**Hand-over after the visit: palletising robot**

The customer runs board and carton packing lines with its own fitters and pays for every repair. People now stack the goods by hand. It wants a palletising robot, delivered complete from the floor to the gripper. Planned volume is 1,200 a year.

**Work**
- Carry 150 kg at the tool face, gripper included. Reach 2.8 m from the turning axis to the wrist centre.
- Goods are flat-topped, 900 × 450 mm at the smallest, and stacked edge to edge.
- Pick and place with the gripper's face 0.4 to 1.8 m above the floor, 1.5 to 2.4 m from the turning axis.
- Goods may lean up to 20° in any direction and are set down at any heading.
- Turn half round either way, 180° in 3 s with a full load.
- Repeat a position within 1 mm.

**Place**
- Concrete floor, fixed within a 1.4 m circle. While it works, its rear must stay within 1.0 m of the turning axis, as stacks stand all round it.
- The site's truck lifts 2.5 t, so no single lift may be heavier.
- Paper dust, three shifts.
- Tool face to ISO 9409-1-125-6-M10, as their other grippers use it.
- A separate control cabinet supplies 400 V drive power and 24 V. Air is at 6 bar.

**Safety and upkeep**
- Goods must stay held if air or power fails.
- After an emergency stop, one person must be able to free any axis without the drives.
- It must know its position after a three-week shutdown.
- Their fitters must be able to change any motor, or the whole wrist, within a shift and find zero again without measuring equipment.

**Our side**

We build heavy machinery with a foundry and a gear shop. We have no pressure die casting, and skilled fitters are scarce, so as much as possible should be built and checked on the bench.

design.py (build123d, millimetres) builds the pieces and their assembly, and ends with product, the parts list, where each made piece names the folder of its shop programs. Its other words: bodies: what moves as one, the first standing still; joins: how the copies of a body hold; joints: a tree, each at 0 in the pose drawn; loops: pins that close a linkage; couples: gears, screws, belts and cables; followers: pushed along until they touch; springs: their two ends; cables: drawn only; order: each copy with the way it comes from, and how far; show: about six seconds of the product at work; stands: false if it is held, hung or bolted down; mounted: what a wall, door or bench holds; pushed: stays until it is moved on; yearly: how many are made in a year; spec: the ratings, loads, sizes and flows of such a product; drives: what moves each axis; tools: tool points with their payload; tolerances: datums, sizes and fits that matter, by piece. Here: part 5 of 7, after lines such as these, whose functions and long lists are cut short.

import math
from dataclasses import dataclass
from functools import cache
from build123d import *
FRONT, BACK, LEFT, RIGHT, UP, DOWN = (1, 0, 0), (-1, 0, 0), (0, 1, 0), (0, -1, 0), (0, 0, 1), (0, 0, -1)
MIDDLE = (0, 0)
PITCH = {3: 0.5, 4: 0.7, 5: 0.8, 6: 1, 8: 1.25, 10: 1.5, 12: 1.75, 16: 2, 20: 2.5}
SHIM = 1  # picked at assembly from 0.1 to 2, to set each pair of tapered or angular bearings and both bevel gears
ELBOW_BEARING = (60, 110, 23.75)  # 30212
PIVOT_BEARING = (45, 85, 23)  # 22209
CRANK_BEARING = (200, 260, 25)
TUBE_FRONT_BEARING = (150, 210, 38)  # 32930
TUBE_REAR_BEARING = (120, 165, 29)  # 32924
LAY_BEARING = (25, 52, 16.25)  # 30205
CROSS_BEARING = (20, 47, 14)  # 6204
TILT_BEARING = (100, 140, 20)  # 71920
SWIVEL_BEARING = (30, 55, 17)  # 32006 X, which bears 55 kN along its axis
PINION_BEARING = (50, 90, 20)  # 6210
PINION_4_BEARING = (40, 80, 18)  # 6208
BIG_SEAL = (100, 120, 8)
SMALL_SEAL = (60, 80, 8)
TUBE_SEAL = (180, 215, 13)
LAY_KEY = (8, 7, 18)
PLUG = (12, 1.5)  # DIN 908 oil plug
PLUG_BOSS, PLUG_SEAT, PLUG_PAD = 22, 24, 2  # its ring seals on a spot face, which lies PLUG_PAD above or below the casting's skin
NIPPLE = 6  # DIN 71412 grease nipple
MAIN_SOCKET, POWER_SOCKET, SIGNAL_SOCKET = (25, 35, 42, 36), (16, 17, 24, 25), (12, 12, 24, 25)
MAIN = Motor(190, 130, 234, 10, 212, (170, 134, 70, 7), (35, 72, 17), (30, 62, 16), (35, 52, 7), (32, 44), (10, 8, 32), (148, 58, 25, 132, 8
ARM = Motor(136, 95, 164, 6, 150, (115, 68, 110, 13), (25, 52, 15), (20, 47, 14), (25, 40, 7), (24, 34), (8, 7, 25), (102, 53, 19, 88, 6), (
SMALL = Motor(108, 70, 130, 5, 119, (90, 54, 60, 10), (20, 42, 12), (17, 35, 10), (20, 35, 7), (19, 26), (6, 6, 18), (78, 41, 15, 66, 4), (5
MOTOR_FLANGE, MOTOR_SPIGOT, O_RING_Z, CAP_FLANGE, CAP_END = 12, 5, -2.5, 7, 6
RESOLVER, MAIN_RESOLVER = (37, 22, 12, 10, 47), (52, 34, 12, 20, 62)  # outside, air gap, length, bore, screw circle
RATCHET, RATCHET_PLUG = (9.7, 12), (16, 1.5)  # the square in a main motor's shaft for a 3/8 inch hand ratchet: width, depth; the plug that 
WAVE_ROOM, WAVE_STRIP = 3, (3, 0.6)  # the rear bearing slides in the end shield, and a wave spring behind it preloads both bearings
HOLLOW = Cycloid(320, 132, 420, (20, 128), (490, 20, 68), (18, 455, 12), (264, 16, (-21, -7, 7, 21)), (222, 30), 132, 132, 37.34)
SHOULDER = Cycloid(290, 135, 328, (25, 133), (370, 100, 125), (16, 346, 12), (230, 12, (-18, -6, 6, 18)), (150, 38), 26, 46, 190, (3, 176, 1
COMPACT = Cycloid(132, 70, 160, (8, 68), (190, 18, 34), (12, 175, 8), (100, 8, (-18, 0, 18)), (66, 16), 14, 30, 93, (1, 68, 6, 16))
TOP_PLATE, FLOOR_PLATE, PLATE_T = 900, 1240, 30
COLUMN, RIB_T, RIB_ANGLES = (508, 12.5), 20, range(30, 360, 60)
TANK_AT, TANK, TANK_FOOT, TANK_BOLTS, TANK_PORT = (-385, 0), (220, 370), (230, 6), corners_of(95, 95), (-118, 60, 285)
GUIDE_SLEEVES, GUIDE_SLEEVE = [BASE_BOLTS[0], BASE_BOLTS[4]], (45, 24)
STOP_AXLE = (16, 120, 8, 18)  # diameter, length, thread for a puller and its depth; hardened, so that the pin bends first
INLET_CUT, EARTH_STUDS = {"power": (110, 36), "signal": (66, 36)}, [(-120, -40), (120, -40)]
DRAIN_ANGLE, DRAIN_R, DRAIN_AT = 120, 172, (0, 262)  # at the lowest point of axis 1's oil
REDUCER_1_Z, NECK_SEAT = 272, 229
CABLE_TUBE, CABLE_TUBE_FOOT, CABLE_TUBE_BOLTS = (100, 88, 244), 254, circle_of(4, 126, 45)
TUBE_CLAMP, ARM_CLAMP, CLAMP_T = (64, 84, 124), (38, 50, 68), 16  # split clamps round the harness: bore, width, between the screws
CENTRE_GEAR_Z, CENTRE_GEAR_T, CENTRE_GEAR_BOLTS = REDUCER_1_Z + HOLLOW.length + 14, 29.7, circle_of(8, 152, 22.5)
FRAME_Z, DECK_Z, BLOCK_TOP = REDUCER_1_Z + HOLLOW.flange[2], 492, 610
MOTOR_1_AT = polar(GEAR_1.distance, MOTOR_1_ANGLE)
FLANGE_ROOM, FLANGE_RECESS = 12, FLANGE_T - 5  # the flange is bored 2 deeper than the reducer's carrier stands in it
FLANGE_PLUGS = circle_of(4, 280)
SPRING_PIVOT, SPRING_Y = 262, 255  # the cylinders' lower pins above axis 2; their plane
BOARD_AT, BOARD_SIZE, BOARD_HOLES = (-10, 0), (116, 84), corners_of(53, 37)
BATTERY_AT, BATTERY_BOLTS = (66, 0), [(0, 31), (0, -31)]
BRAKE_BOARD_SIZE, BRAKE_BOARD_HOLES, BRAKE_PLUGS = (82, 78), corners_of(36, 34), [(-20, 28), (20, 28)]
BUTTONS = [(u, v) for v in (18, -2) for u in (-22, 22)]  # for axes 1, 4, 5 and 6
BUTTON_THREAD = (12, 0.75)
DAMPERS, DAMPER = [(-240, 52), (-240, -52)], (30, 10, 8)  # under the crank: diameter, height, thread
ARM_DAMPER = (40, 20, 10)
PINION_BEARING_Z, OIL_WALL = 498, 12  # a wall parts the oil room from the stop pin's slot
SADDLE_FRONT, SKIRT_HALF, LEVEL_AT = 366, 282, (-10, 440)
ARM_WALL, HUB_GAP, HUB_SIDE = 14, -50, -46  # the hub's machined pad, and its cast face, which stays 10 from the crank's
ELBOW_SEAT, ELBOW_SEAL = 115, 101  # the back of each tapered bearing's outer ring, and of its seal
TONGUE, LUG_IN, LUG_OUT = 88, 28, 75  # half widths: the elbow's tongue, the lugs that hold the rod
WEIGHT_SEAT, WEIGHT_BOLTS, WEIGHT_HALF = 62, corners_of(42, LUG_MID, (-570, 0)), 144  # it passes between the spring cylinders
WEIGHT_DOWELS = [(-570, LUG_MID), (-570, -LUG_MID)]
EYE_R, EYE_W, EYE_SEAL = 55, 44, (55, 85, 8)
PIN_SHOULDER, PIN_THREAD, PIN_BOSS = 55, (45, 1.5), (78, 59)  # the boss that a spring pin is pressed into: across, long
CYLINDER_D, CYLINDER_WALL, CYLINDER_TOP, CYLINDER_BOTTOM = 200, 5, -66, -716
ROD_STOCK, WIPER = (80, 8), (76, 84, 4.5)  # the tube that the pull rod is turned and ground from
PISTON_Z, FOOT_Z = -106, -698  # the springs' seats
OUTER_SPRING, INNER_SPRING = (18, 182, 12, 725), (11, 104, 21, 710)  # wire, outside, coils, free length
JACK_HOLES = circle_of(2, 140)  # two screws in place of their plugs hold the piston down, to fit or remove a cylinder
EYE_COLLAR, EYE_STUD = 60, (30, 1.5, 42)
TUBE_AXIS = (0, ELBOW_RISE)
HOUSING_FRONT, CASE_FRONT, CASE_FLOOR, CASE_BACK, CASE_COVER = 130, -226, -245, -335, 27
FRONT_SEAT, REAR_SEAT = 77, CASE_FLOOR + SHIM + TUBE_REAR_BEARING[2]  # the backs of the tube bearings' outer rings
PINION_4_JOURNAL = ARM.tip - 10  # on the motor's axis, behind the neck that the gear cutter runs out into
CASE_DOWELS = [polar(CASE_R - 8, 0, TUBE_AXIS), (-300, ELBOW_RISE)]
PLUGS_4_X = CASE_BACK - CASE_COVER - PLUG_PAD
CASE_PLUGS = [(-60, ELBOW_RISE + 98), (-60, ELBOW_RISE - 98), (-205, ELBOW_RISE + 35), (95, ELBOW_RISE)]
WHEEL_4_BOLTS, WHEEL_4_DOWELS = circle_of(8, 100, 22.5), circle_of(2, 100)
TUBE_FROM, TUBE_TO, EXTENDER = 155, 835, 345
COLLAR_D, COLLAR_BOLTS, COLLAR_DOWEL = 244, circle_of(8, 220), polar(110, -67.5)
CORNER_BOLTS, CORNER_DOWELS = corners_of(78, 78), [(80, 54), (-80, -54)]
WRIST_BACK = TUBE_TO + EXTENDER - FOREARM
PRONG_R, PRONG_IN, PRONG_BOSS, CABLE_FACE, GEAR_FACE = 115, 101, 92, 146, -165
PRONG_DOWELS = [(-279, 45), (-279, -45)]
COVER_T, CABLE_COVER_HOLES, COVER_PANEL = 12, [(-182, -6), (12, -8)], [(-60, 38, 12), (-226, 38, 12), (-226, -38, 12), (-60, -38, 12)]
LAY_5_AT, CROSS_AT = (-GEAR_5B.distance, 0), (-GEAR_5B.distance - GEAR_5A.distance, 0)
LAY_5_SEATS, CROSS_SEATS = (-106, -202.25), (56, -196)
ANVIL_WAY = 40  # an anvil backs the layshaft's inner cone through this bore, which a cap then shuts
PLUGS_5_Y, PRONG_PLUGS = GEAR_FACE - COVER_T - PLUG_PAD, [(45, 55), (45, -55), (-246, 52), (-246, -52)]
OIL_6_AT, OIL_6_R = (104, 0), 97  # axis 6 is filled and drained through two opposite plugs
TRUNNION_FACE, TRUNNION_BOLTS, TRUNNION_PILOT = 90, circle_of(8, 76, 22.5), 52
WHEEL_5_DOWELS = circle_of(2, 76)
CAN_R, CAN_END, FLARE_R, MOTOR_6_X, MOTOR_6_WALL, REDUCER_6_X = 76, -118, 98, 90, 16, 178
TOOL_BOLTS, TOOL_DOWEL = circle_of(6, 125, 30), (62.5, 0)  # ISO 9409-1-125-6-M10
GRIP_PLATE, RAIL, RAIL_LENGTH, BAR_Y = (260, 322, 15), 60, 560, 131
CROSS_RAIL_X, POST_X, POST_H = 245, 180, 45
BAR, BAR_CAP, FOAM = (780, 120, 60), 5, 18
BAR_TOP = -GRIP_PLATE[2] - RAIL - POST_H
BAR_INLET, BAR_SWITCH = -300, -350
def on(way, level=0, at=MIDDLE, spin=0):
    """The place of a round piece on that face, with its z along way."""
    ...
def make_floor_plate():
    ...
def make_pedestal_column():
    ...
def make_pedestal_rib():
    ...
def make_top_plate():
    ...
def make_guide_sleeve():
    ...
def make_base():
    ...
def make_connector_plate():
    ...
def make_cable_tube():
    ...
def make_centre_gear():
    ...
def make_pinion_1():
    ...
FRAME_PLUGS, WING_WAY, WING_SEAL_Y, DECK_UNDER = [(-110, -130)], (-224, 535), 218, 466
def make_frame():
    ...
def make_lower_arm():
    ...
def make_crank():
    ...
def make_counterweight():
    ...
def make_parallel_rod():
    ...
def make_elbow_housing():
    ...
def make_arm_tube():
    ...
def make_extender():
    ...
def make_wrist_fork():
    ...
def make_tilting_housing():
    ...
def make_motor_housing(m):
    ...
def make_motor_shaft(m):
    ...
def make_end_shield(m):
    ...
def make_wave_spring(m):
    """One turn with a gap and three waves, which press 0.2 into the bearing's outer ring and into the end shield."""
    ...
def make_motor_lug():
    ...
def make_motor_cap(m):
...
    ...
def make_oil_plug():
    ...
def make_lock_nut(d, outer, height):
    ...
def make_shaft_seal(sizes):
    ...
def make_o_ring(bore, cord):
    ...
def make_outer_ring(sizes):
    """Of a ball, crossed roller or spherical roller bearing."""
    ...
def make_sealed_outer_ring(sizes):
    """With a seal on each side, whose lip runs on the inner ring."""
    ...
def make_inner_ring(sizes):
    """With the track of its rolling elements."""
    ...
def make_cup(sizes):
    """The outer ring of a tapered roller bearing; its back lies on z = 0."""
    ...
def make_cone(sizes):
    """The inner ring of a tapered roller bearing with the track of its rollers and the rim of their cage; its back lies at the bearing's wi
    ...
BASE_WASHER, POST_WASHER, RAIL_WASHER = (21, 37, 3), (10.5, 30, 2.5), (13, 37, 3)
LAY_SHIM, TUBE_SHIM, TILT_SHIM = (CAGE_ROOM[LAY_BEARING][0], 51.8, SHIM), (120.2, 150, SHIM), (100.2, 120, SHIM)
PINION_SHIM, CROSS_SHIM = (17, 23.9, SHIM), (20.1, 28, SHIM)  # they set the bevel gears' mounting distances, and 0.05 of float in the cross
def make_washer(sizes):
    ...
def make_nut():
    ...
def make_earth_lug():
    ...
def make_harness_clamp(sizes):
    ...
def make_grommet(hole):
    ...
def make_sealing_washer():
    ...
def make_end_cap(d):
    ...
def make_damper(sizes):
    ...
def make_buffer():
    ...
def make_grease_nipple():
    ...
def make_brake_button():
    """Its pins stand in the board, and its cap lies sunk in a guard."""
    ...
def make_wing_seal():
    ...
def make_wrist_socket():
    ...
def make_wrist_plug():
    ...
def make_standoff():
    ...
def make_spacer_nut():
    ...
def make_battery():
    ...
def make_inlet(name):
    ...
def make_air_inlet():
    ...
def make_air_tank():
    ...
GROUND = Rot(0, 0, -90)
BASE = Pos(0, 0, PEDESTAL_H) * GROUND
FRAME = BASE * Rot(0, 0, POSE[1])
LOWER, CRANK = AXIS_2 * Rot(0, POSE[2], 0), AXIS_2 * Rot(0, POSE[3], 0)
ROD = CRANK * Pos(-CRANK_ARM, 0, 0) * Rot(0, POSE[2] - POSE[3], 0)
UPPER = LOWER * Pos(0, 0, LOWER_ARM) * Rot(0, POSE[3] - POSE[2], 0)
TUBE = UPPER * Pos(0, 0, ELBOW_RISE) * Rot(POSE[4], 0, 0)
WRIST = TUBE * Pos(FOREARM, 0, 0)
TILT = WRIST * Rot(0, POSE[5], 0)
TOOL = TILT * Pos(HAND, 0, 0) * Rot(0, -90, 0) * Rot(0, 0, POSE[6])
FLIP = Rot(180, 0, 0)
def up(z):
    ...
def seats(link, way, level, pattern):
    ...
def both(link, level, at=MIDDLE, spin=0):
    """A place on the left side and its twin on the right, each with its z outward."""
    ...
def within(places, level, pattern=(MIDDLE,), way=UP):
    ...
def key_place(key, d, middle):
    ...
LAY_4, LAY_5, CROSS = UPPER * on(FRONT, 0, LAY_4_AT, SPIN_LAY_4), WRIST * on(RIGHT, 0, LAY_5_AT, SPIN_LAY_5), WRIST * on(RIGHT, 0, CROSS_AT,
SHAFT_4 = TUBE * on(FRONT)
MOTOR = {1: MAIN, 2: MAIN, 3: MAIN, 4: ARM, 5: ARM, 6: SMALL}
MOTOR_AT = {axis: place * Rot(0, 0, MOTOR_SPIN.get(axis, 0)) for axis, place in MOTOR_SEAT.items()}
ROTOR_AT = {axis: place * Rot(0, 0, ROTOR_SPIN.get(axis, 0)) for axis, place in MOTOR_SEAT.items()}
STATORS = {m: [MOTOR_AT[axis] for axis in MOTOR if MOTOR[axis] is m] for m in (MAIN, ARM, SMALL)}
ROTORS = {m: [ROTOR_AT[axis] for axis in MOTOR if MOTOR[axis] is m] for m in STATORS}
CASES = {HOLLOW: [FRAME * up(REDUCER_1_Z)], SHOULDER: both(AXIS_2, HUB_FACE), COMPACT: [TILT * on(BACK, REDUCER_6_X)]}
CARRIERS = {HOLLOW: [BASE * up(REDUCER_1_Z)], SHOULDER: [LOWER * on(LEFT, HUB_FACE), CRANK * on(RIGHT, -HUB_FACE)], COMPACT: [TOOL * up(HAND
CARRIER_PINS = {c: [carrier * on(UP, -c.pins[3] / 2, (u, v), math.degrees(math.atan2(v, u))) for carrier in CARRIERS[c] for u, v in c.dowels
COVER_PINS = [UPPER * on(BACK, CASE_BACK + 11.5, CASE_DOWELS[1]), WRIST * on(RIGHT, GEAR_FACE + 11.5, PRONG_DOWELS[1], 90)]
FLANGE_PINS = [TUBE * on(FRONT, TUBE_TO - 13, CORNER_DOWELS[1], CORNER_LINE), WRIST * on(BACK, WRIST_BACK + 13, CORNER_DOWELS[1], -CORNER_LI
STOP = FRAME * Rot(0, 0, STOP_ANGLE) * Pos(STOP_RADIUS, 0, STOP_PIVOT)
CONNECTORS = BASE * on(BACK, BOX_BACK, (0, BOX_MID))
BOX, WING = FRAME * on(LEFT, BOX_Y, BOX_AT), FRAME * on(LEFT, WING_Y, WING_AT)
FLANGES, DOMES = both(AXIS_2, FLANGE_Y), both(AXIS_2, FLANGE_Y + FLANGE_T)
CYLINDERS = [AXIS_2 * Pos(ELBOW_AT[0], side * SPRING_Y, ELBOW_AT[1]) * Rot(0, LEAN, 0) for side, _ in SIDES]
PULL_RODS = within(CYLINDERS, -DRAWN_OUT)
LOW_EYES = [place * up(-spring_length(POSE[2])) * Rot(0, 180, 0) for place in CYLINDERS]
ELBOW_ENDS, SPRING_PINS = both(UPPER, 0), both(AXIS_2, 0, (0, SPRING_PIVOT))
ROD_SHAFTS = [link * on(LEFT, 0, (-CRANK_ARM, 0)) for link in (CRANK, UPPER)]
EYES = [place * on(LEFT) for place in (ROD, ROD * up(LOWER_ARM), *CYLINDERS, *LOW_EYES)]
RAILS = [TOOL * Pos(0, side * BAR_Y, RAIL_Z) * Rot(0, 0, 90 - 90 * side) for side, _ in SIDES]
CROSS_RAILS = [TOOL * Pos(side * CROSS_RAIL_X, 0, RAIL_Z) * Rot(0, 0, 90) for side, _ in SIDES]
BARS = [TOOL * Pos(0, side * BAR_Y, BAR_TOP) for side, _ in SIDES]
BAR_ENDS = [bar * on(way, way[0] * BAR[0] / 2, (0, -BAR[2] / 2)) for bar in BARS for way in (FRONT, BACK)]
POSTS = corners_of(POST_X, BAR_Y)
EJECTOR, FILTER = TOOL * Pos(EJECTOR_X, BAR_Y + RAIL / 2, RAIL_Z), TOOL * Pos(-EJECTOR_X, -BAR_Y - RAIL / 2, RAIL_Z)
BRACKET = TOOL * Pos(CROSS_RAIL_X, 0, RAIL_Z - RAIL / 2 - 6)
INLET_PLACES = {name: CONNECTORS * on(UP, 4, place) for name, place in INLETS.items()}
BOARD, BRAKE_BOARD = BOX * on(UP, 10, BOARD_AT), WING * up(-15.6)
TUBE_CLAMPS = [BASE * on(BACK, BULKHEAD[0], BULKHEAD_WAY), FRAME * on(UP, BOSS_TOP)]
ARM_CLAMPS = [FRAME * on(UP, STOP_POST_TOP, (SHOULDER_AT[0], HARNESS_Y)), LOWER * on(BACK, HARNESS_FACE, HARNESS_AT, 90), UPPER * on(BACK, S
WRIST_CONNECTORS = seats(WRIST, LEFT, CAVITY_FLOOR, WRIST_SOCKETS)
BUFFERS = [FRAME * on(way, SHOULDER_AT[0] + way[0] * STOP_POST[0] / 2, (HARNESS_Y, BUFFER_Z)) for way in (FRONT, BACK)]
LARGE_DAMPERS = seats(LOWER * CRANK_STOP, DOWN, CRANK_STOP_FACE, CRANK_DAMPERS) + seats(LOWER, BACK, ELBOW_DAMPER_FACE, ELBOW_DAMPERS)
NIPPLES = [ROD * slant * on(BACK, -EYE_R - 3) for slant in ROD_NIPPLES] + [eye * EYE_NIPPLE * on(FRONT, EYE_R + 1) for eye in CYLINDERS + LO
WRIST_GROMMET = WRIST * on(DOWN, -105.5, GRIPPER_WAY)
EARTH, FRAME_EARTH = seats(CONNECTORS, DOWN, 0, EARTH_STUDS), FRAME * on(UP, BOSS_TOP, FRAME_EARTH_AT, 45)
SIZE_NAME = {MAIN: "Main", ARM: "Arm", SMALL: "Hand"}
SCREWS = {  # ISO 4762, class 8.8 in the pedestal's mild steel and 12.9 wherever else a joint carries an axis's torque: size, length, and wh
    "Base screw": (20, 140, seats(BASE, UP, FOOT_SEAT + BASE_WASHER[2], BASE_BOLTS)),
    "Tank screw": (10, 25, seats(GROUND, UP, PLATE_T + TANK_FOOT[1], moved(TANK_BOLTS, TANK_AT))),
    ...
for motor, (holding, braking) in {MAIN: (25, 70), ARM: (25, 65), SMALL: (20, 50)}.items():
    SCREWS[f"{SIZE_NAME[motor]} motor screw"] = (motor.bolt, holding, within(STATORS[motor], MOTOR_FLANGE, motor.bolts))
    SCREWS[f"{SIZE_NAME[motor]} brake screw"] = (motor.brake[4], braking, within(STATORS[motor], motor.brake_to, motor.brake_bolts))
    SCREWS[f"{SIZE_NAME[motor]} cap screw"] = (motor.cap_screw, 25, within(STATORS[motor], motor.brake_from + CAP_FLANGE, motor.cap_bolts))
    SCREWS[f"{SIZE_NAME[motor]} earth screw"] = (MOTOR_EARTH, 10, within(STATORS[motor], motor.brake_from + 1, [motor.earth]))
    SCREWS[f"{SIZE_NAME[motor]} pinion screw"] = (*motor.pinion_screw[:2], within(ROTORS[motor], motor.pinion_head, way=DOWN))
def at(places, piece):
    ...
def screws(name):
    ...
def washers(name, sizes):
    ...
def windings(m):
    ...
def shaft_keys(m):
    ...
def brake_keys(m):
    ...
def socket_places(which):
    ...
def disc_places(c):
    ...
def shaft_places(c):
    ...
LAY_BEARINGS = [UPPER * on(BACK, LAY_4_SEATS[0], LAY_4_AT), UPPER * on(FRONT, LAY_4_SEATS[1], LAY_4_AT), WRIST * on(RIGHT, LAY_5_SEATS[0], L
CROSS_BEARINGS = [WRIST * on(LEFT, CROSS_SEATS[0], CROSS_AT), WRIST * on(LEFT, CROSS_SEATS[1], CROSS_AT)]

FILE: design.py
OIL_PLUGS = (seats(FRAME, UP, DECK_Z - PLUG_PAD, FRAME_PLUGS) + within(FLANGES, FLANGE_RECESS - PLUG_PAD, FLANGE_PLUGS) + seats(UPPER, BACK, PLUGS_4_X, CASE_PLUGS) + seats(WRIST, RIGHT, PLUGS_5_Y, PRONG_PLUGS)
             + seats(WRIST, LEFT, CABLE_FACE + COVER_T + 2, CABLE_COVER_HOLES) + [BASE * Rot(0, 0, DRAIN_ANGLE) * on(FRONT, DRAIN_R, DRAIN_AT), FRAME * on(RIGHT, PLUG_PAD - SKIRT_HALF, LEVEL_AT)]
             + [TILT * on(way, way[2] * OIL_6_R, OIL_6_AT) for way in (UP, DOWN)] + within(CYLINDERS, CYLINDER_TOP, JACK_HOLES))


if __name__ == "__main__":
    assembly = Compound(children=[
        GROUND * make_floor_plate(),  # Floor plate-1
        GROUND * make_pedestal_column(),  # Pedestal column-1
        *[GROUND * Rot(0, 0, angle) * on(RIGHT, RIB_T / 2) * make_pedestal_rib() for angle in RIB_ANGLES],  # Pedestal rib
        BASE * make_top_plate(),  # Top plate-1
        *at(seats(BASE, UP, -8, GUIDE_SLEEVES), make_guide_sleeve()),  # Guide sleeve
        GROUND * Pos(*TANK_AT, PLATE_T) * make_air_tank(),  # Air tank-1
        BASE * make_base(),  # Base-1
        CONNECTORS * make_connector_plate(),  # Connector plate-1
        INLET_PLACES["power"] * make_inlet("power"),  # Power inlet-1
        INLET_PLACES["signal"] * make_inlet("signal"),  # Signal inlet-1
        INLET_PLACES["air"] * make_air_inlet(),  # Air inlet-1
        BASE * up(CABLE_TUBE_FOOT) * make_cable_tube(),  # Cable tube-1
        *at(CASES[HOLLOW], make_reducer_case(HOLLOW)),  # Reducer 1 case
        *at(CARRIERS[HOLLOW], make_reducer_carrier(HOLLOW)),  # Reducer 1 carrier
        *at(disc_places(HOLLOW), make_cycloid_disc(HOLLOW)),  # Reducer 1 disc
        *at(shaft_places(HOLLOW), make_eccentric_shaft(HOLLOW)),  # Reducer 1 eccentric shaft
        *at(CASES[HOLLOW], make_reducer_input(HOLLOW)),  # Reducer 1 input
        *at(CASES[SHOULDER], make_reducer_case(SHOULDER)),  # Shoulder reducer case
        *at(CARRIERS[SHOULDER], make_reducer_carrier(SHOULDER)),  # Shoulder reducer carrier
        *at(disc_places(SHOULDER), make_cycloid_disc(SHOULDER)),  # Shoulder reducer disc
        *at(shaft_places(SHOULDER), make_eccentric_shaft(SHOULDER)),  # Shoulder reducer eccentric shaft
        *at(CASES[SHOULDER], make_reducer_input(SHOULDER, MAIN)),  # Shoulder reducer input
        *at(CASES[COMPACT], make_reducer_case(COMPACT)),  # Reducer 6 case
        *at(CARRIERS[COMPACT], make_reducer_carrier(COMPACT)),  # Reducer 6 carrier
        *at(disc_places(COMPACT), make_cycloid_disc(COMPACT)),  # Reducer 6 disc
        *at(shaft_places(COMPACT), make_eccentric_shaft(COMPACT)),  # Reducer 6 eccentric shaft
        *at(CASES[COMPACT], make_reducer_input(COMPACT, SMALL)),  # Reducer 6 input
        FRAME * up(CENTRE_GEAR_Z) * make_centre_gear(),  # Centre gear-1
        ROTOR_AT[1] * make_pinion_1(),  # Pinion 1-1
        FRAME * on(UP, PINION_BEARING_Z, MOTOR_1_AT) * make_sealed_outer_ring(PINION_BEARING),  # Pinion bearing outer ring-1
        ROTOR_AT[1] * up(PINION_BEARING_Z - BLOCK_TOP) * make_inner_ring(PINION_BEARING),  # Pinion bearing inner ring-1
        FRAME * make_frame(),  # Frame-1
        *at([FRAME * on(DOWN, 484), *both(WRIST, PRONG_BOSS + 0.5)], make_shaft_seal(BIG_SEAL)),  # Large seal
        STOP * make_stop_pin(),  # Stop pin-1
        STOP * on(FRONT, -53.5) * make_stop_axle(),  # Stop axle-1
        *at(seats(FRAME, UP, DECK_Z, DAMPERS), make_damper(DAMPER)),  # Damper
        *at(BUFFERS, make_buffer()),  # Buffer
        *at(LARGE_DAMPERS, make_damper(ARM_DAMPER)),  # Large damper
        *at(NIPPLES, make_grease_nipple()),  # Grease nipple
        *at(OIL_PLUGS, make_oil_plug()),  # Screw plug
        *at(FLANGES, make_motor_flange()),  # Motor flange
        *at(DOMES, make_dome()),  # Dome
        BOX * make_measurement_box(),  # Measurement box-1
        *at(within([BOARD], -10, BOARD_HOLES), make_standoff()),  # Standoff
        BOARD * make_measurement_board(),  # Measurement board-1
        BOX * on(UP, 0, BATTERY_AT) * make_battery(),  # Battery-1
        WING * make_brake_lid(),  # Brake lid-1
        *at(within([BRAKE_BOARD], 1.6, BRAKE_BOARD_HOLES), make_spacer_nut()),  # Spacer nut
        BRAKE_BOARD * make_brake_board(),  # Brake release board-1
        *at(seats(WING, UP, 0, BUTTONS), make_brake_button()),  # Brake button
        FRAME * on(LEFT, WING_SEAL_Y, WING_WAY) * make_wing_seal(),  # Wing seal-1
        LOWER * make_lower_arm(),  # Lower arm-1
        CRANK * make_crank(),  # Crank-1
        LOWER * on(LEFT, HUB_GAP) * make_outer_ring(CRANK_BEARING),  # Crank bearing outer ring-1
        CRANK * on(LEFT, HUB_GAP) * make_inner_ring(CRANK_BEARING),  # Crank bearing inner ring-1
        CRANK * make_counterweight(),  # Counterweight-1
        *at(CARRIER_PINS[SHOULDER], make_diamond_pin(*SHOULDER.pins[2:])),  # Hub dowel
        CRANK * on(UP, WEIGHT_SEAT - 15, WEIGHT_DOWELS[0]) * make_dowel(12, 30),  # Weight dowel-1
        CRANK * on(UP, WEIGHT_SEAT - 15, WEIGHT_DOWELS[1], 90) * make_diamond_pin(12, 30),  # Weight diamond pin-1
        ROD * make_parallel_rod(),  # Parallel rod-1
        *at(ROD_SHAFTS, make_rod_shaft()),  # Rod shaft
        *at(within(ROD_SHAFTS, -LUG_OUT - 1), make_spacer(ROD_SPACER)),  # Rod spacer
        *at(within(EYES, -PIVOT_BEARING[2] / 2), make_outer_ring(PIVOT_BEARING)),  # Pivot bearing outer ring
        *at(within(EYES, -PIVOT_BEARING[2] / 2), make_inner_ring(PIVOT_BEARING)),  # Pivot bearing inner ring
        *[eye * up(z) * make_eye_seal() for eye in EYES for z in (EYE_W / 2 - EYE_SEAL[2], -EYE_W / 2)],  # Eye seal
        *at(within(ROD_SHAFTS, -LUG_OUT - 1, way=DOWN) + within(ELBOW_ENDS + SPRING_PINS, SPRING_Y + 23), make_lock_nut(45, 65, 10)),  # Pivot nut
        *at(within(ELBOW_ENDS + SPRING_PINS, SPRING_Y + PIVOT_BEARING[2] / 2), make_spacer(EYE_SPACER)),  # Eye spacer
        *at(SPRING_PINS, make_spring_pin()),  # Spring pin
        ELBOW_ENDS[0] * make_elbow_shaft(),  # Elbow shaft-1
        *at(within(ELBOW_ENDS, ELBOW_SEAT), make_cup(ELBOW_BEARING)),  # Elbow bearing cup
        *at(within(ELBOW_ENDS, ELBOW_SEAT), make_cone(ELBOW_BEARING)),  # Elbow bearing cone
        *at([*within(ELBOW_ENDS, ELBOW_SEAL), SHAFT_4 * on(DOWN, WHEEL_4_SEAL)], make_shaft_seal(SMALL_SEAL)),  # Small seal
        *at(within(ELBOW_ENDS, ELBOW_NUT - 1), make_sealing_washer()),  # Sealing washer
        *at(within(ELBOW_ENDS, ELBOW_NUT), make_lock_nut(60, 80, 11)),  # Elbow nut
        *at(CYLINDERS + LOW_EYES, make_cylinder_eye()),  # Cylinder eye
        *at(CYLINDERS, make_cylinder_head()),  # Cylinder head
        *at(CYLINDERS, make_cylinder_tube()),  # Cylinder tube
        *at(CYLINDERS, make_cylinder_foot()),  # Cylinder foot
        *at(CYLINDERS, make_guide_ring()),  # Guide ring
        *at(within(CYLINDERS, CYLINDER_BOTTOM), make_wiper()),  # Wiper
        *at(within(CYLINDERS, CYLINDER_BOTTOM - 4), make_clamp_ring()),  # Clamp ring
        *at(CYLINDERS, make_guide_tube()),  # Guide tube
        *at(CYLINDERS, make_guide_bush()),  # Guide bush
        *at(PULL_RODS, make_pull_rod()),  # Pull rod
        *at(PULL_RODS, make_piston()),  # Piston
        *at(PULL_RODS, make_rod_end()),  # Rod end
        *at(within(CYLINDERS, FOOT_Z), make_spring(OUTER_SPRING)),  # Outer spring
        *at(within(CYLINDERS, FOOT_Z), make_spring(INNER_SPRING)),  # Inner spring

        *at(within(PULL_RODS, SWIVEL_Z), make_cup(SWIVEL_BEARING)),  # Swivel bearing outer ring
        *at(within(PULL_RODS, SWIVEL_Z), make_cone(SWIVEL_BEARING)),  # Swivel bearing inner ring
        *at(within(PULL_RODS, SWIVEL_Z + SWIVEL_BEARING[2]), make_lock_nut(30, 45, 7)),  # Swivel nut
        UPPER * make_elbow_housing(),  # Elbow housing-1
        SHAFT_4 * make_tube_shaft(),  # Tube shaft-1
        SHAFT_4 * up(FRONT_SEAT) * make_cup(TUBE_FRONT_BEARING),  # Front tube bearing cup-1
        SHAFT_4 * up(FRONT_SEAT) * make_cone(TUBE_FRONT_BEARING),  # Front tube bearing cone-1
        SHAFT_4 * on(DOWN, REAR_SEAT) * make_cup(TUBE_REAR_BEARING),  # Rear tube bearing cup-1
        SHAFT_4 * on(DOWN, REAR_SEAT) * make_cone(TUBE_REAR_BEARING),  # Rear tube bearing cone-1
        SHAFT_4 * on(DOWN, HOUSING_FRONT) * make_shaft_seal(TUBE_SEAL),  # Tube seal-1
        SHAFT_4 * make_wheel_4(),  # Wheel 4-1
        LAY_4 * make_layshaft_4(),  # Layshaft 4-1
        LAY_4 * make_lay_wheel_4(),  # Lay wheel 4-1
        ROTOR_AT[4] * make_pinion_4(),  # Pinion 4-1
        MOTOR_AT[4] * up(PINION_4_JOURNAL) * make_outer_ring(PINION_4_BEARING),  # Pinion 4 bearing outer ring-1
        ROTOR_AT[4] * up(PINION_4_JOURNAL) * make_inner_ring(PINION_4_BEARING),  # Pinion 4 bearing inner ring-1
        *at([LAY_4 * key_place(LAY_KEY, LAY_SEAT, LAY_4_KEY), LAY_5 * key_place(LAY_KEY, LAY_SEAT, LAY_5_KEY)], make_key(LAY_KEY)),  # Lay key
        *at(LAY_BEARINGS, make_cup(LAY_BEARING)),  # Lay bearing cup
        *at(LAY_BEARINGS, make_cone(LAY_BEARING)),  # Lay bearing cone
        UPPER * make_gear_cover_4(),  # Gear cover 4-1
        UPPER * on(FRONT, 0, TUBE_AXIS) * make_cable_sleeve(),  # Cable sleeve-1
        *at(seats(UPPER, BACK, CASE_BACK + 11.5, CASE_DOWELS[:1]) + seats(WRIST, RIGHT, GEAR_FACE + 11.5, PRONG_DOWELS[:1]), make_dowel(6, 20)),  # Cover dowel
        *at(COVER_PINS, make_diamond_pin(6, 20)),  # Cover diamond pin
        TUBE * make_arm_tube(),  # Arm tube-1
        TUBE * Pos(TUBE_TO, 0, 0) * make_extender(),  # Extender-1
        *at(seats(TUBE, FRONT, TUBE_TO - 13, CORNER_DOWELS[:1]) + seats(WRIST, BACK, WRIST_BACK + 13, CORNER_DOWELS[:1]) + seats(TOOL, DOWN, 11, [TOOL_DOWEL]), make_dowel(10, 24)),  # Flange dowel
        *at(FLANGE_PINS, make_diamond_pin(10, 24)),  # Flange diamond pin
        *at(seats(SHAFT_4, UP, TUBE_FROM - 12, [COLLAR_DOWEL]), make_dowel(10, 24)),  # Shaft dowel
        *at(seats(SHAFT_4, DOWN, CASE_FLOOR + 12, WHEEL_4_DOWELS), make_diamond_pin(10, 24)),  # Shaft diamond pin
        WRIST * make_wrist_fork(),  # Wrist fork-1
        TILT * make_tilting_housing(),  # Tilting housing-1
        WRIST * on(LEFT, PRONG_IN) * make_sealed_outer_ring(TILT_BEARING),  # Sealed tilt bearing outer ring-1
        TILT * on(LEFT, PRONG_IN) * make_inner_ring(TILT_BEARING),  # Sealed tilt bearing inner ring-1
        WRIST * on(RIGHT, -PRONG_IN) * make_outer_ring(TILT_BEARING),  # Tilt bearing outer ring-1
        TILT * on(RIGHT, -PRONG_IN) * make_inner_ring(TILT_BEARING),  # Tilt bearing inner ring-1
        TILT * on(RIGHT) * make_wheel_5(),  # Wheel 5-1
        TILT * on(LEFT) * make_cable_trunnion(),  # Cable trunnion-1
        LAY_5 * make_layshaft_5(),  # Layshaft 5-1
        LAY_5 * make_lay_wheel_5(),  # Lay wheel 5-1
        CROSS * make_cross_shaft(),  # Cross shaft-1
        CROSS * make_bevel_wheel(),  # Bevel wheel-1
        CROSS * key_place(ARM.key, BEVEL_SEAT, sum(BEVEL_HUB) / 2) * make_key(ARM.key),  # Bevel key-1
        ROTOR_AT[5] * up(WRIST_BACK - CROSS_AT[0]) * make_bevel_pinion(),  # Bevel pinion-1
        ROTOR_AT[5] * up(ARM.tip - SHIM) * make_washer(PINION_SHIM),  # Pinion shim-1
        *at([CROSS * up(-CROSS_SEATS[0]), CROSS * up(-CROSS_SEATS[1] - CROSS_BEARING[2] - SHIM)], make_washer(CROSS_SHIM)),  # Cross shim
        *at(CROSS_BEARINGS, make_outer_ring(CROSS_BEARING)),  # Cross bearing outer ring
        *at(CROSS_BEARINGS, make_inner_ring(CROSS_BEARING)),  # Cross bearing inner ring
        CROSS_BEARINGS[0] * up(CROSS_BEARING[2] + 1) * make_end_cap(CROSS_BEARING[1]),  # End cap-1
        WRIST * on(LEFT, -PRONG_IN, LAY_5_AT) * make_end_cap(ANVIL_WAY),  # Layshaft cap-1
        WRIST * make_gear_cover_5(),  # Gear cover 5-1
        WRIST_CONNECTORS[0] * make_wrist_socket(),  # Wrist power socket-1
        WRIST_CONNECTORS[0] * make_wrist_plug(),  # Wrist power plug-1
        WRIST_CONNECTORS[1] * make_wrist_socket(),  # Wrist signal socket-1
        WRIST_CONNECTORS[1] * make_wrist_plug(),  # Wrist signal plug-1
        WRIST * make_cable_cover(),  # Cable cover-1
        TILT * on(BACK, CAN_END) * make_can_lid(),  # Can lid-1
        TOOL * FLIP * make_tool_flange(),  # Tool flange-1
        *at(CARRIER_PINS[COMPACT], make_diamond_pin(*COMPACT.pins[2:])),  # Carrier dowel
        *at(STATORS[MAIN], make_motor_housing(MAIN)),  # Main motor housing
        *at(STATORS[MAIN], make_stator(MAIN)),  # Main stator
        *at(windings(MAIN), make_end_winding(MAIN)),  # Main end winding
        *at(ROTORS[MAIN], make_motor_shaft(MAIN)),  # Main motor shaft
        *at(ROTORS[MAIN], make_rotor(MAIN)),  # Main rotor
        *at(within(STATORS[MAIN], 3), make_outer_ring(MAIN.front)),  # Main front outer ring
        *at(within(ROTORS[MAIN], 3), make_inner_ring(MAIN.front)),  # Main front inner ring
        *at(within(STATORS[MAIN], MAIN.rear_from), make_outer_ring(MAIN.rear)),  # Main rear outer ring
        *at(within(ROTORS[MAIN], MAIN.rear_from), make_inner_ring(MAIN.rear)),  # Main rear inner ring
        *at(within(STATORS[MAIN], MAIN.rear_to), make_wave_spring(MAIN)),  # Main wave spring
        *at(STATORS[MAIN], make_end_shield(MAIN)),  # Main end shield
        *at(within(STATORS[MAIN], MAIN.brake_from, [MAIN.earth]), make_motor_lug()),  # Main earth lug
        *screws("Main earth screw"),  # Main earth screw
        *at(STATORS[MAIN], make_brake_body(MAIN)),  # Main brake
        *at(ROTORS[MAIN], make_brake_disc(MAIN)),  # Main brake disc
        *at(brake_keys(MAIN), make_key(MAIN.brake_key)),  # Main brake key
        *at(STATORS[MAIN], make_motor_cap(MAIN)),  # Main motor cap
        *at(within(STATORS[MAIN], 2.5, way=DOWN), make_shaft_seal(MAIN.seal)),  # Main motor seal
        *at(within(STATORS[MAIN], O_RING_Z), make_o_ring(*MAIN.o_ring)),  # Main O-ring
        *at(shaft_keys(MAIN), make_key(MAIN.key)),  # Main shaft key
        *screws("Main motor screw"),  # Main motor screw
        *screws("Main brake screw"),  # Main brake screw
        *screws("Main cap screw"),  # Main cap screw
        *screws("Main pinion screw"),  # Main pinion screw
        *at(STATORS[ARM], make_motor_housing(ARM)),  # Arm motor housing
        *at(STATORS[ARM], make_stator(ARM)),  # Arm stator
        *at(windings(ARM), make_end_winding(ARM)),  # Arm end winding
        *at(ROTORS[ARM], make_motor_shaft(ARM)),  # Arm motor shaft
        *at(ROTORS[ARM], make_rotor(ARM)),  # Arm rotor
        *at(within(STATORS[ARM], 3), make_outer_ring(ARM.front)),  # Arm front outer ring
        *at(within(ROTORS[ARM], 3), make_inner_ring(ARM.front)),  # Arm front inner ring
        *at(within(STATORS[ARM], ARM.rear_from), make_outer_ring(ARM.rear)),  # Arm rear outer ring
        *at(within(ROTORS[ARM], ARM.rear_from), make_inner_ring(ARM.rear)),  # Arm rear inner ring
        *at(within(STATORS[ARM], ARM.rear_to), make_wave_spring(ARM)),  # Arm wave spring
        *at(STATORS[ARM], make_end_shield(ARM)),  # Arm end shield
        *at(within(STATORS[ARM], ARM.brake_from, [ARM.earth]), make_motor_lug()),  # Arm earth lug
        *screws("Arm earth screw"),  # Arm earth screw
        *at(STATORS[ARM], make_brake_body(ARM)),  # Arm brake
        *at(ROTORS[ARM], make_brake_disc(ARM)),  # Arm brake disc
        *at(brake_keys(ARM), make_key(ARM.brake_key)),  # Arm brake key
        *at(STATORS[ARM], make_motor_cap(ARM)),  # Arm motor cap
        *at(within(STATORS[ARM], 2.5, way=DOWN), make_shaft_seal(ARM.seal)),  # Arm motor seal
        *at(within(STATORS[ARM], O_RING_Z), make_o_ring(*ARM.o_ring)),  # Arm O-ring
        *at(shaft_keys(ARM), make_key(ARM.key)),  # Arm shaft key
        *screws("Arm motor screw"),  # Arm motor screw
        *screws("Arm brake screw"),  # Arm brake screw
        *screws("Arm cap screw"),  # Arm cap screw
        *screws("Arm pinion screw"),  # Arm pinion screw
        *at(STATORS[SMALL], make_motor_housing(SMALL)),  # Hand motor housing
        *at(STATORS[SMALL], make_stator(SMALL)),  # Hand stator
        *at(windings(SMALL), make_end_winding(SMALL)),  # Hand end winding
        *at(ROTORS[SMALL], make_motor_shaft(SMALL)),  # Hand motor shaft
        *at(ROTORS[SMALL], make_rotor(SMALL)),  # Hand rotor
        *at(within(STATORS[SMALL], 3), make_outer_ring(SMALL.front)),  # Hand front outer ring
        *at(within(ROTORS[SMALL], 3), make_inner_ring(SMALL.front)),  # Hand front inner ring
        *at(within(STATORS[SMALL], SMALL.rear_from), make_outer_ring(SMALL.rear)),  # Hand rear outer ring
        *at(within(ROTORS[SMALL], SMALL.rear_from), make_inner_ring(SMALL.rear)),  # Hand rear inner ring
        *at(within(STATORS[SMALL], SMALL.rear_to), make_wave_spring(SMALL)),  # Hand wave spring
        *at(STATORS[SMALL], make_end_shield(SMALL)),  # Hand end shield
        *at(within(STATORS[SMALL], SMALL.brake_from, [SMALL.earth]), make_motor_lug()),  # Hand earth lug
        *screws("Hand earth screw"),  # Hand earth screw
        *at(STATORS[SMALL], make_brake_body(SMALL)),  # Hand brake
        *at(ROTORS[SMALL], make_brake_disc(SMALL)),  # Hand brake disc
        *at(brake_keys(SMALL), make_key(SMALL.brake_key)),  # Hand brake key
        *at(STATORS[SMALL], make_motor_cap(SMALL)),  # Hand motor cap
        *at(within(STATORS[SMALL], 2.5, way=DOWN), make_shaft_seal(SMALL.seal)),  # Hand motor seal
        *at(within(STATORS[SMALL], O_RING_Z), make_o_ring(*SMALL.o_ring)),  # Hand O-ring
        *at(shaft_keys(SMALL), make_key(SMALL.key)),  # Hand shaft key
        *screws("Hand motor screw"),  # Hand motor screw
        *screws("Hand brake screw"),  # Hand brake screw
        *screws("Hand cap screw"),  # Hand cap screw
        *screws("Hand pinion screw"),  # Hand pinion screw
        *at(within(STATORS[MAIN], MAIN.brake_to), make_resolver_stator(MAIN_RESOLVER)),  # Main resolver stator
        *at(within(ROTORS[MAIN], MAIN.brake_to), make_resolver_rotor(MAIN_RESOLVER)),  # Main resolver rotor
        *at(within(STATORS[MAIN], MAIN.overall), make_ratchet_plug()),  # Main ratchet plug
        *[MOTOR_AT[axis] * up(m.brake_to) * make_resolver_stator(RESOLVER) for axis, m in MOTOR.items() if m is not MAIN],  # Resolver stator
        *[ROTOR_AT[axis] * up(m.brake_to) * make_resolver_rotor(RESOLVER) for axis, m in MOTOR.items() if m is not MAIN],  # Resolver rotor
        *at(socket_places(0)[:3], make_socket(MAIN_SOCKET)),  # Main power socket
        *at(socket_places(0)[:3], make_angle_plug(MAIN_SOCKET)),  # Main power plug
        *at(socket_places(0)[3:], make_socket(POWER_SOCKET)),  # Power socket
        *at(socket_places(0)[3:], make_angle_plug(POWER_SOCKET)),  # Power plug
        *at(socket_places(1), make_socket(SIGNAL_SOCKET)),  # Signal socket
        *at(socket_places(1), make_angle_plug(SIGNAL_SOCKET)),  # Signal plug
        TOOL * make_gripper_plate(),  # Gripper plate-1
        TOOL * make_centring_ring(),  # Centring ring-1
        *at(RAILS, make_rail()),  # Rail
        *at(CROSS_RAILS, make_cross_rail()),  # Cross rail
        *[rail * on(way, way[0] * RAIL_LENGTH / 2) * make_rail_cap() for rail in RAILS for way in (FRONT, BACK)],  # Rail cap
        *at(seats(TOOL, UP, BAR_TOP, POSTS), make_post()),  # Post
        *at(BARS, make_suction_bar()),  # Suction bar
        *at(BAR_ENDS, make_bar_cap()),  # Bar cap
        *at(within(BARS, -BAR[2] - FOAM), make_foam_pad()),  # Foam pad
        *at(within(BARS, 0, [(BAR_INLET, 0)]), make_hose_fitting()),  # Hose fitting
        *at(within(BARS, 0, [(BAR_SWITCH, 0)]), make_vacuum_switch()),  # Vacuum switch
        EJECTOR * make_ejector(),  # Ejector-1
        FILTER * make_filter(),  # Vacuum filter-1
        BRACKET * make_sensor_bracket(),  # Sensor bracket-1
        BRACKET * Pos(SENSOR_X - CROSS_RAIL_X, 0, 0) * make_height_sensor(),  # Height sensor-1
        *at(TUBE_CLAMPS, make_harness_clamp(TUBE_CLAMP)),  # Tube clamp
        *at(ARM_CLAMPS, make_harness_clamp(ARM_CLAMP)),  # Harness clamp
        *at(DOMES, make_dome_grommet()),  # Dome grommet
        WRIST_GROMMET * make_grommet(20),  # Wrist grommet-1
        *at([*EARTH, FRAME_EARTH], make_earth_lug()),  # Earth lug
        *at(seats(CONNECTORS, UP, 4, EARTH_STUDS), make_nut()),  # Earth nut
        *at(within(LAY_BEARINGS[1::2], -SHIM), make_washer(LAY_SHIM)),  # Lay shim
        SHAFT_4 * up(CASE_FLOOR) * make_washer(TUBE_SHIM),  # Tube shim-1
        TILT * on(LEFT, PRONG_IN + TILT_BEARING[2]) * make_washer(TILT_SHIM),  # Tilt shim-1
        *at(seats(TILT, RIGHT, 10 - TRUNNION_FACE, WHEEL_5_DOWELS), make_diamond_pin(8, 20)),  # Wheel dowel
        *washers("Base screw", BASE_WASHER),  # Base washer
        *washers("Post screw", POST_WASHER),  # Post washer
        *washers("Cross rail screw", RAIL_WASHER),  # Rail washer
        *screws("Earth screw"),  # Earth screw
        *screws("Bonding screw"),  # Bonding screw
        *screws("Buffer screw"),  # Buffer screw
        *screws("Clamp screw"),  # Clamp screw
        *screws("Base screw"),  # Base screw
        *screws("Tank screw"),  # Tank screw
        *screws("Connector plate screw"),  # Connector plate screw
        *screws("Connector screw"),  # Connector screw
        *screws("Cable tube screw"),  # Cable tube screw
        *screws("Neck screw"),  # Neck screw
        *screws("Turning ring screw"),  # Turning ring screw
        *screws("Centre gear screw"),  # Centre gear screw
        *screws("Hub screw"),  # Hub screw
        *screws("Motor flange screw"),  # Motor flange screw
        *screws("Dome screw"),  # Dome screw
        *screws("Box screw"),  # Box screw
        *screws("Board screw"),  # Board screw
        *screws("Battery screw"),  # Battery screw
        *screws("Spacer screw"),  # Spacer screw
        *screws("Brake lid screw"),  # Brake lid screw
        *screws("Counterweight screw"),  # Counterweight screw
        *screws("Clamp ring screw"),  # Clamp ring screw
        *screws("Wheel 4 screw"),  # Wheel 4 screw
        *screws("Gear cover 4 screw"),  # Gear cover 4 screw
        *screws("Collar screw"),  # Collar screw
        *screws("Extender screw"),  # Extender screw
        *screws("Wheel 5 screw"),  # Wheel 5 screw
        *screws("Trunnion screw"),  # Trunnion screw
        *screws("Gear cover 5 screw"),  # Gear cover 5 screw
        *screws("Cable cover screw"),  # Cable cover screw
        *screws("Wrist socket screw"),  # Wrist socket screw
        *screws("Can lid screw"),  # Can lid screw
        *screws("Reducer 6 screw"),  # Reducer 6 screw
        *screws("Tool flange screw"),  # Tool flange screw
        *screws("Gripper screw"),  # Gripper screw
        *screws("Rail screw"),  # Rail screw
        *screws("Cross rail screw"),  # Cross rail screw
        *screws("Post screw"),  # Post screw
        *screws("Bar cap screw"),  # Bar cap screw
        *screws("Ejector screw"),  # Ejector screw
        *screws("Filter screw"),  # Filter screw
        *screws("Bracket screw"),  # Bracket screw
        *screws("Resolver screw"),  # Resolver screw
    ])


# ================================================================ the product
def nth(n, *names):
    return [f"{name}-{n}" for name in names]


def copies(name, first, last):
    return [f"{name}-{n}" for n in range(first, last + 1)]


def share(name, k=1, parts=1):
    """The k-th of several equal sets of a screw."""
    count = len(SCREWS[name][2]) // parts
    return copies(name, (k - 1) * count + 1, k * count)


def point(link, *p):
    return [round(v, 4) for v in (link * Pos(*p)).position]


def along(link, way):
    return [round(v, 7) for v in (link * Pos(*way)).position - link.position]


def thread(size, start, end, male=True):
    d, pitch = size if isinstance(size, tuple) else (size, PITCH[size])
    return {"male": male, "d": d, "pitch": pitch, "from": list(start), "to": list(end)}


def axial(size, start, end, male=True, at=MIDDLE):
    return thread(size, (*at, start), (*at, end), male)


def made(material, finish, *names, **more):
    return {name: {"folder": name.lower().replace(" ", "_"), "material": material, "finish": finish, **more} for name in names}


def bought(what, grams, finish="steel", material="steel", **more):
    return {"bought": what, "finish": finish, "material": material, "grams": grams, **more}


def bearing(name, what, sizes, grams, rings=("outer ring", "inner ring")):
    text = f"{what}, {sizes[0]} x {sizes[1]} x {sizes[2]}"
    return {f"{name} {part}": bought(text, round(grams * portion)) for part, portion in zip(rings, (0.4, 0.6))}


def tapered(name, number, sizes, grams):
    return bearing(name, f"tapered roller bearing {number}", sizes, grams, ("cup", "cone"))


def seal(sizes, grams):
    return bought("rotary shaft seal {} x {} x {}, NBR".format(*sizes), grams, "black rubber", "rubber NBR")


def parallel_key(key):
    return bought("parallel key DIN 6885 A {} x {} x {}".format(*key), round(math.prod(key) * 0.0072))


def motor_connector(name, what, size, pitch, grams, *look):
    """A socket that screws into a motor's cap, and its plug."""
    coupling = (size[1], pitch), 6, 15
    return {f"{name} socket": bought(f"motor socket {what}", grams[0], "nickel", "brass", threads=[axial((size[0], 1.5), 0, -CAP_END), axial(*coupling)]),
            f"{name} plug": bought(f"keyed angle plug {what}", grams[1], *look, threads=[axial(*coupling, False)])}


def reducer(name, c, what, kilos):
    threads = [axial(c.post_bolts[1], 0, 2 * c.post_bolts[1], False, p) for p in c.posts] if c is not SHOULDER else []
    extra = {"carrier": threads, "input": [axial(8, c.length, CENTRE_GEAR_Z - REDUCER_1_Z, False, p) for p in CENTRE_GEAR_BOLTS] * (c is HOLLOW)}
    return {f"{name} {part}": bought(what, round(1000 * kg), ORANGE if part == "case" else "steel", **({"threads": extra[part]} if extra.get(part) else {}))
            for part, kg in zip(("case", "carrier", "disc", "eccentric shaft", "input"), kilos)}


def motor_pieces(m, rating, brake, preload, numbers, grams):
    size, drive = SIZE_NAME[m], f"frameless servo motor {m.stator[0]} x {m.stator[2]}, {rating}, with thermal sensor"
    holding = f"spring-applied brake {brake} N m, 24 V, with hardened steel friction flange"
    return {**made("aluminium A356", ORANGE, f"{size} motor housing"), **made("aluminium 6061-T6", ORANGE, f"{size} end shield", f"{size} motor cap"), **made("steel C45", "steel", f"{size} motor shaft"),
            f"{size} stator": bought(drive, grams[0]), f"{size} end winding": bought(drive, grams[1], "copper", "copper"), f"{size} rotor": bought(drive, grams[2]),
            f"{size} brake": bought(holding, grams[3], "zinc steel", threads=[axial(3, m.brake_to, m.brake_to - 8, False, p) for p in m.resolver_bolts]), f"{size} brake disc": bought(holding, grams[4], "dark grey paint"),
            **bearing(f"{size} front", f"deep groove ball bearing {numbers[0]}-2Z", m.front, grams[5]), **bearing(f"{size} rear", f"deep groove ball bearing {numbers[1]}-2Z", m.rear, grams[6]),
            f"{size} wave spring": bought(f"wave spring for a bearing of {m.rear[1]}, {preload} N at a height of {WAVE_ROOM}", grams[7], "blackened steel", "spring steel", flexible=True),
            f"{size} earth lug": bought("flag cable lug M4, 2.5 mm2, with toothed washer", 1, "nickel", "copper"),
            f"{size} motor seal": seal(m.seal, 10), f"{size} O-ring": {"bought": "ORING {:g}x{:g}".format(*m.o_ring)}, f"{size} shaft key": parallel_key(m.key), f"{size} brake key": parallel_key(m.brake_key)}


ORANGE, DARK, IRON, STEEL, ALLOY = "#d9602b paint", "#26272a paint", "ductile iron", "mild steel S235", "aluminium 6061-T6"
PAINTED = ("Turning ring", "Box", "Brake lid", "Gear cover", "Cable cover", "Can lid", "Reducer 6", "Collar", "Main motor", "Main cap", "Arm cap", "Clamp ring")  # these screws are in place when the robot is painted
PIECES = {
    **made(STEEL, DARK, "Floor plate", "Pedestal column", "Pedestal rib"), **made(STEEL, "#9a9a94 paint", "Top plate"),
    **made("steel C45", "steel", "Guide sleeve", "Cable sleeve", "Cable trunnion", "Rod spacer", "Eye spacer", "Centring ring"),
    **made("steel C45", ORANGE, "Stop pin"),
    **made(IRON, ORANGE, "Base", "Frame", "Lower arm", "Crank", "Parallel rod", "Elbow housing", "Arm tube", "Extender", "Wrist fork", "Tilting housing", "Motor flange", "Tube shaft"),
    **made(IRON, "steel", "Cable tube"),
    **made("cast steel", ORANGE, "Counterweight"),  # too thick for iron
    **made("aluminium A356", ORANGE, "Dome", "Measurement box", "Gear cover 4", "Gear cover 5", "Cable cover"),
    **made(ALLOY, ORANGE, "Can lid"),
    **made(STEEL, ORANGE, "Connector plate", "Brake lid", "Cylinder tube", "Cylinder foot", "Clamp ring"),
    **made("alloy steel 42CrMo4", "steel", "Centre gear", "Pinion 1", "Wheel 4", "Layshaft 4", "Rod shaft", "Tool flange"),
    **made("case-hardening steel 16MnCr5", "steel", "Pinion 4", "Lay wheel 4", "Wheel 5", "Layshaft 5", "Lay wheel 5", "Cross shaft"),
    **made("alloy steel 42CrMo4", "blackened steel", "Spring pin"), **made("alloy steel 42CrMo4", ORANGE, "Elbow shaft"),
    **made("alloy steel 42CrMo4", ORANGE, "Cylinder eye", threads=[axial(EYE_STUD[:2], -EYE_COLLAR - EYE_STUD[2], -EYE_COLLAR - 3)]),
    **made(STEEL, ORANGE, "Cylinder head", threads=[axial(EYE_STUD[:2], -104, -EYE_COLLAR, False)]),
    **made("structural steel S355", "chrome", "Pull rod", threads=[axial(ROD_THREAD, CYLINDER_BOTTOM, CYLINDER_BOTTOM + 23, False)]),
    **made("steel C45", "steel", "Rod end", threads=[axial(ROD_THREAD, CYLINDER_BOTTOM + 4, CYLINDER_BOTTOM + 20)]),
    **made(STEEL, "steel", "Guide tube", "Piston"),
    **made("phosphor bronze", "bronze", "Guide ring", "Guide bush"),
    **made("acetal (POM)", "black plastic", "Eye seal"),
    **made("spring steel", "blackened steel", "Outer spring", "Inner spring"),
    **made("FR4", "green plastic", "Measurement board", "Brake release board"),
    **made(ALLOY, "aluminium", "Gripper plate", "Post", "Sensor bracket"), **made(ALLOY, "#3a3d42 paint", "Bar cap"),
    **made("aluminium 6063-T6", "aluminium", "Rail", "Cross rail", "Suction bar"),
    **made("foam", "dark grey foam", "Foam pad"),
    **motor_pieces(MAIN, "5 kW, 400 V, 28 N m", 60, 300, (6207, 6206), (4500, 250, 2900, 4800, 300, 290, 200, 2.5)),
    **motor_pieces(ARM, "2.8 kW, 400 V, 19 N m", 22, 420, (6205, 6204), (5400, 450, 2400, 2100, 120, 130, 110, 1.9)),  # the preload outweighs the 390 N of the bevel pinion's thrust
    **motor_pieces(SMALL, "1.5 kW, 400 V, 6.5 N m", 8, 120, (6004, 6003), (1800, 200, 800, 850, 60, 70, 40, 1.3)),
    **reducer("Reducer 1", HOLLOW, "hollow cycloidal reducer, 4900 N m, ratio 37.34, with main bearings and seal", (66, 42, 6.5, 1.3, 4.5)),
    **reducer("Shoulder reducer", SHOULDER, "cycloidal reducer, 4410 N m, ratio 190, with main bearings and seal", (18, 34, 6, 1.8, 0.7)),
    **reducer("Reducer 6", COMPACT, "cycloidal reducer, 540 N m, ratio 93, with main bearings and seal", (4, 4, 0.6, 0.2, 0.15)),
    **bearing("Crank bearing", "crossed roller bearing with one-piece rings, sealed on both sides and greased for life", CRANK_BEARING, 4000),
    **bearing("Pivot bearing", "spherical roller bearing 22209", PIVOT_BEARING, 580),
    **bearing("Swivel bearing", "tapered roller bearing 32006 X", SWIVEL_BEARING, 170),
    **bearing("Pinion bearing", "deep groove ball bearing 6210-2RS C3, sealed on both sides and greased for life", PINION_BEARING, 460),  # it stands above the oil
    **bearing("Pinion 4 bearing", "deep groove ball bearing 6208 C3", PINION_4_BEARING, 370),
    **bearing("Tilt bearing", "angular contact ball bearing 71920", TILT_BEARING, 800),
    **bearing("Sealed tilt bearing", "angular contact ball bearing 71920-2RS, sealed on both sides and greased for life", TILT_BEARING, 820),  # in the dry left prong
    **bearing("Cross bearing", "deep groove ball bearing 6204", CROSS_BEARING, 110),
    **tapered("Elbow bearing", 30212, ELBOW_BEARING, 880),
    **tapered("Front tube bearing", 32930, TUBE_FRONT_BEARING, 3900),
    **tapered("Rear tube bearing", 32924, TUBE_REAR_BEARING, 1800),
    **tapered("Lay bearing", 30205, LAY_BEARING, 150),
    "Large seal": seal(BIG_SEAL, 45), "Small seal": seal(SMALL_SEAL, 25), "Tube seal": seal(TUBE_SEAL, 200),
    "Wiper": bought("rod wiper {} x {} x {}, NBR".format(*WIPER), 5, "black rubber", "rubber NBR"),
    "End cap": bought("sealing end cap 47 x 7, NBR", 12, "black rubber", "rubber NBR"),
    "Layshaft cap": bought("sealing end cap 40 x 7, NBR", 9, "black rubber", "rubber NBR"),
    "Sealing washer": bought("Nilos ring 30212 AV", 45, "zinc steel"),
    "Pivot nut": bought("lock nut KM 9, M45 x 1.5", 120, ORANGE, threads=[axial(PIN_THREAD, 0, 10, False)]),
    "Elbow nut": bought("lock nut KM 12, M60 x 2", 170, ORANGE, threads=[axial((60, 2), 0, 11, False)]),
    "Swivel nut": bought("lock nut KM 6, M30 x 1.5", 45, threads=[axial(EYE_STUD[:2], 0, 7, False)]),
    "Lay key": parallel_key(LAY_KEY), "Bevel key": parallel_key(ARM.key),
    "Bevel wheel": bought("bevel gear, module 2, 45 teeth, hardened", 620), "Bevel pinion": bought("bevel pinion, module 2, 15 teeth, hardened", 380),

    "Stop axle": bought("dowel pin 16 p6 x 120, hardened and ground, with M8 thread for a puller", 180, material="hardened steel", threads=[axial(STOP_AXLE[2], STOP_AXLE[1], STOP_AXLE[1] - STOP_AXLE[3], False)]),
    **{name: bought(f"diamond dowel pin {size}, hardened and ground, shank p6, head g6", grams, material="hardened steel") for name, size, grams in (
        ("Hub dowel", "12 x 30", 23), ("Weight diamond pin", "12 x 30", 23), ("Flange diamond pin", "10 x 24", 13), ("Shaft diamond pin", "10 x 24", 13),
        ("Wheel dowel", "8 x 20", 7), ("Cover diamond pin", "6 x 20", 4), ("Carrier dowel", "6 x 16", 3))},
    "Cover dowel": {"bought": "ISO2338 6x20"}, "Flange dowel": {"bought": "ISO2338 10x24"},
    "Weight dowel": {"bought": "ISO2338 12x30"}, "Shaft dowel": {"bought": "ISO2338 10x24"},
    "Base washer": {"bought": "ISO7089 M20"}, "Earth nut": {"bought": "ISO4032 M6"},
    "Post washer": bought("wide washer 10.5 x 30 x 2.5", 12, "zinc steel"), "Rail washer": bought("wide washer 13 x 37 x 3", 22, "zinc steel"),
    "Lay shim": bought("bearing shim 45 x 52", 4), "Tube shim": bought("shim DIN 988 120 x 150", 50), "Tilt shim": bought("shim DIN 988 100 x 120", 27),
    "Pinion shim": bought("shim DIN 988 17 x 24", 2), "Cross shim": bought("shim DIN 988 20 x 28", 2),
    "Tube clamp": bought("split cable clamp with rubber insert, for a bundle of 64", 70, "black plastic", "PA6"), "Harness clamp": bought("split cable clamp with rubber insert, for a bundle of 38", 30, "black plastic", "PA6"),
    "Dome grommet": bought("slit cable grommet for a notch 25 wide", 12, "black rubber", "rubber NBR"), "Wrist grommet": bought("slit cable grommet for a hole of 20", 3, "black rubber", "rubber NBR"),
    "Wing seal": bought("slit sealing insert for two cables in a hole of 18, IP65", 3, "black rubber", "rubber NBR"),
    "Earth lug": bought("flag cable lug M6, 6 mm2, with toothed washer", 3, "nickel", "copper"),
    "Screw plug": bought("screw plug DIN 908 M12 x 1.5, with sealing ring", 11, "blackened steel", threads=[axial(PLUG, 0, -8)]),
    "Damper": bought("buffer 30 x 10, M8, solid polyurethane 95 Shore A", 35, "black plastic", "TPU", threads=[axial(8, 0, -18)]),
    "Buffer": bought("buffer block 56 x 56 x 45, solid polyurethane 95 Shore A on a steel plate", 250, "black plastic", "TPU"),
    "Large damper": bought("buffer 40 x 20, M10, solid polyurethane 95 Shore A", 60, "black plastic", "TPU", threads=[axial(ARM_DAMPER[2], 0, -18)]),
    "Grease nipple": bought("grease nipple DIN 71412 A M6", 3, "zinc steel", threads=[axial(NIPPLE, 0, -5.5)]),
    "Brake button": bought("momentary push button M12 x 0.75 with guard and sealing ring, IP67, 24 V 2 A", 9, "black plastic", "PA6", threads=[axial(BUTTON_THREAD, 3, -6)]),
    "Resolver stator": bought("frameless resolver, size 15, 7 V 10 kHz", 55), "Resolver rotor": bought("frameless resolver, size 15, 7 V 10 kHz", 20, "copper"),
    "Main resolver stator": bought("frameless resolver, 52 outside, bore 20, 7 V 10 kHz", 110), "Main resolver rotor": bought("frameless resolver, 52 outside, bore 20, 7 V 10 kHz", 45, "copper"),
    "Main ratchet plug": bought("screw plug DIN 908 M16 x 1.5, with sealing ring", 15, "blackened steel", threads=[axial(RATCHET_PLUG, 0, -CAP_END)]),
    **motor_connector("Main power", "MIL-DTL-5015 size 22, 4 poles, 600 V 46 A", MAIN_SOCKET, 1.41, (90, 160), "black paint", "aluminium"),
    **motor_connector("Power", "M17, 7 poles, 630 V 20 A", POWER_SOCKET, 1, (35, 70), "nickel", "brass"),
    **motor_connector("Signal", "M12, 12 poles, 30 V 1.5 A", SIGNAL_SOCKET, 1, (18, 25), "black plastic", "PA6"),
    **{f"Wrist {line} {half}": bought(f"keyed flat connector with latch, {what}", grams, "black plastic", "PA6")
       for line, what in (("power", "4 poles, 600 V 20 A"), ("signal", "12 poles, 30 V 3 A")) for half, grams in (("socket", 7), ("plug", 5))},
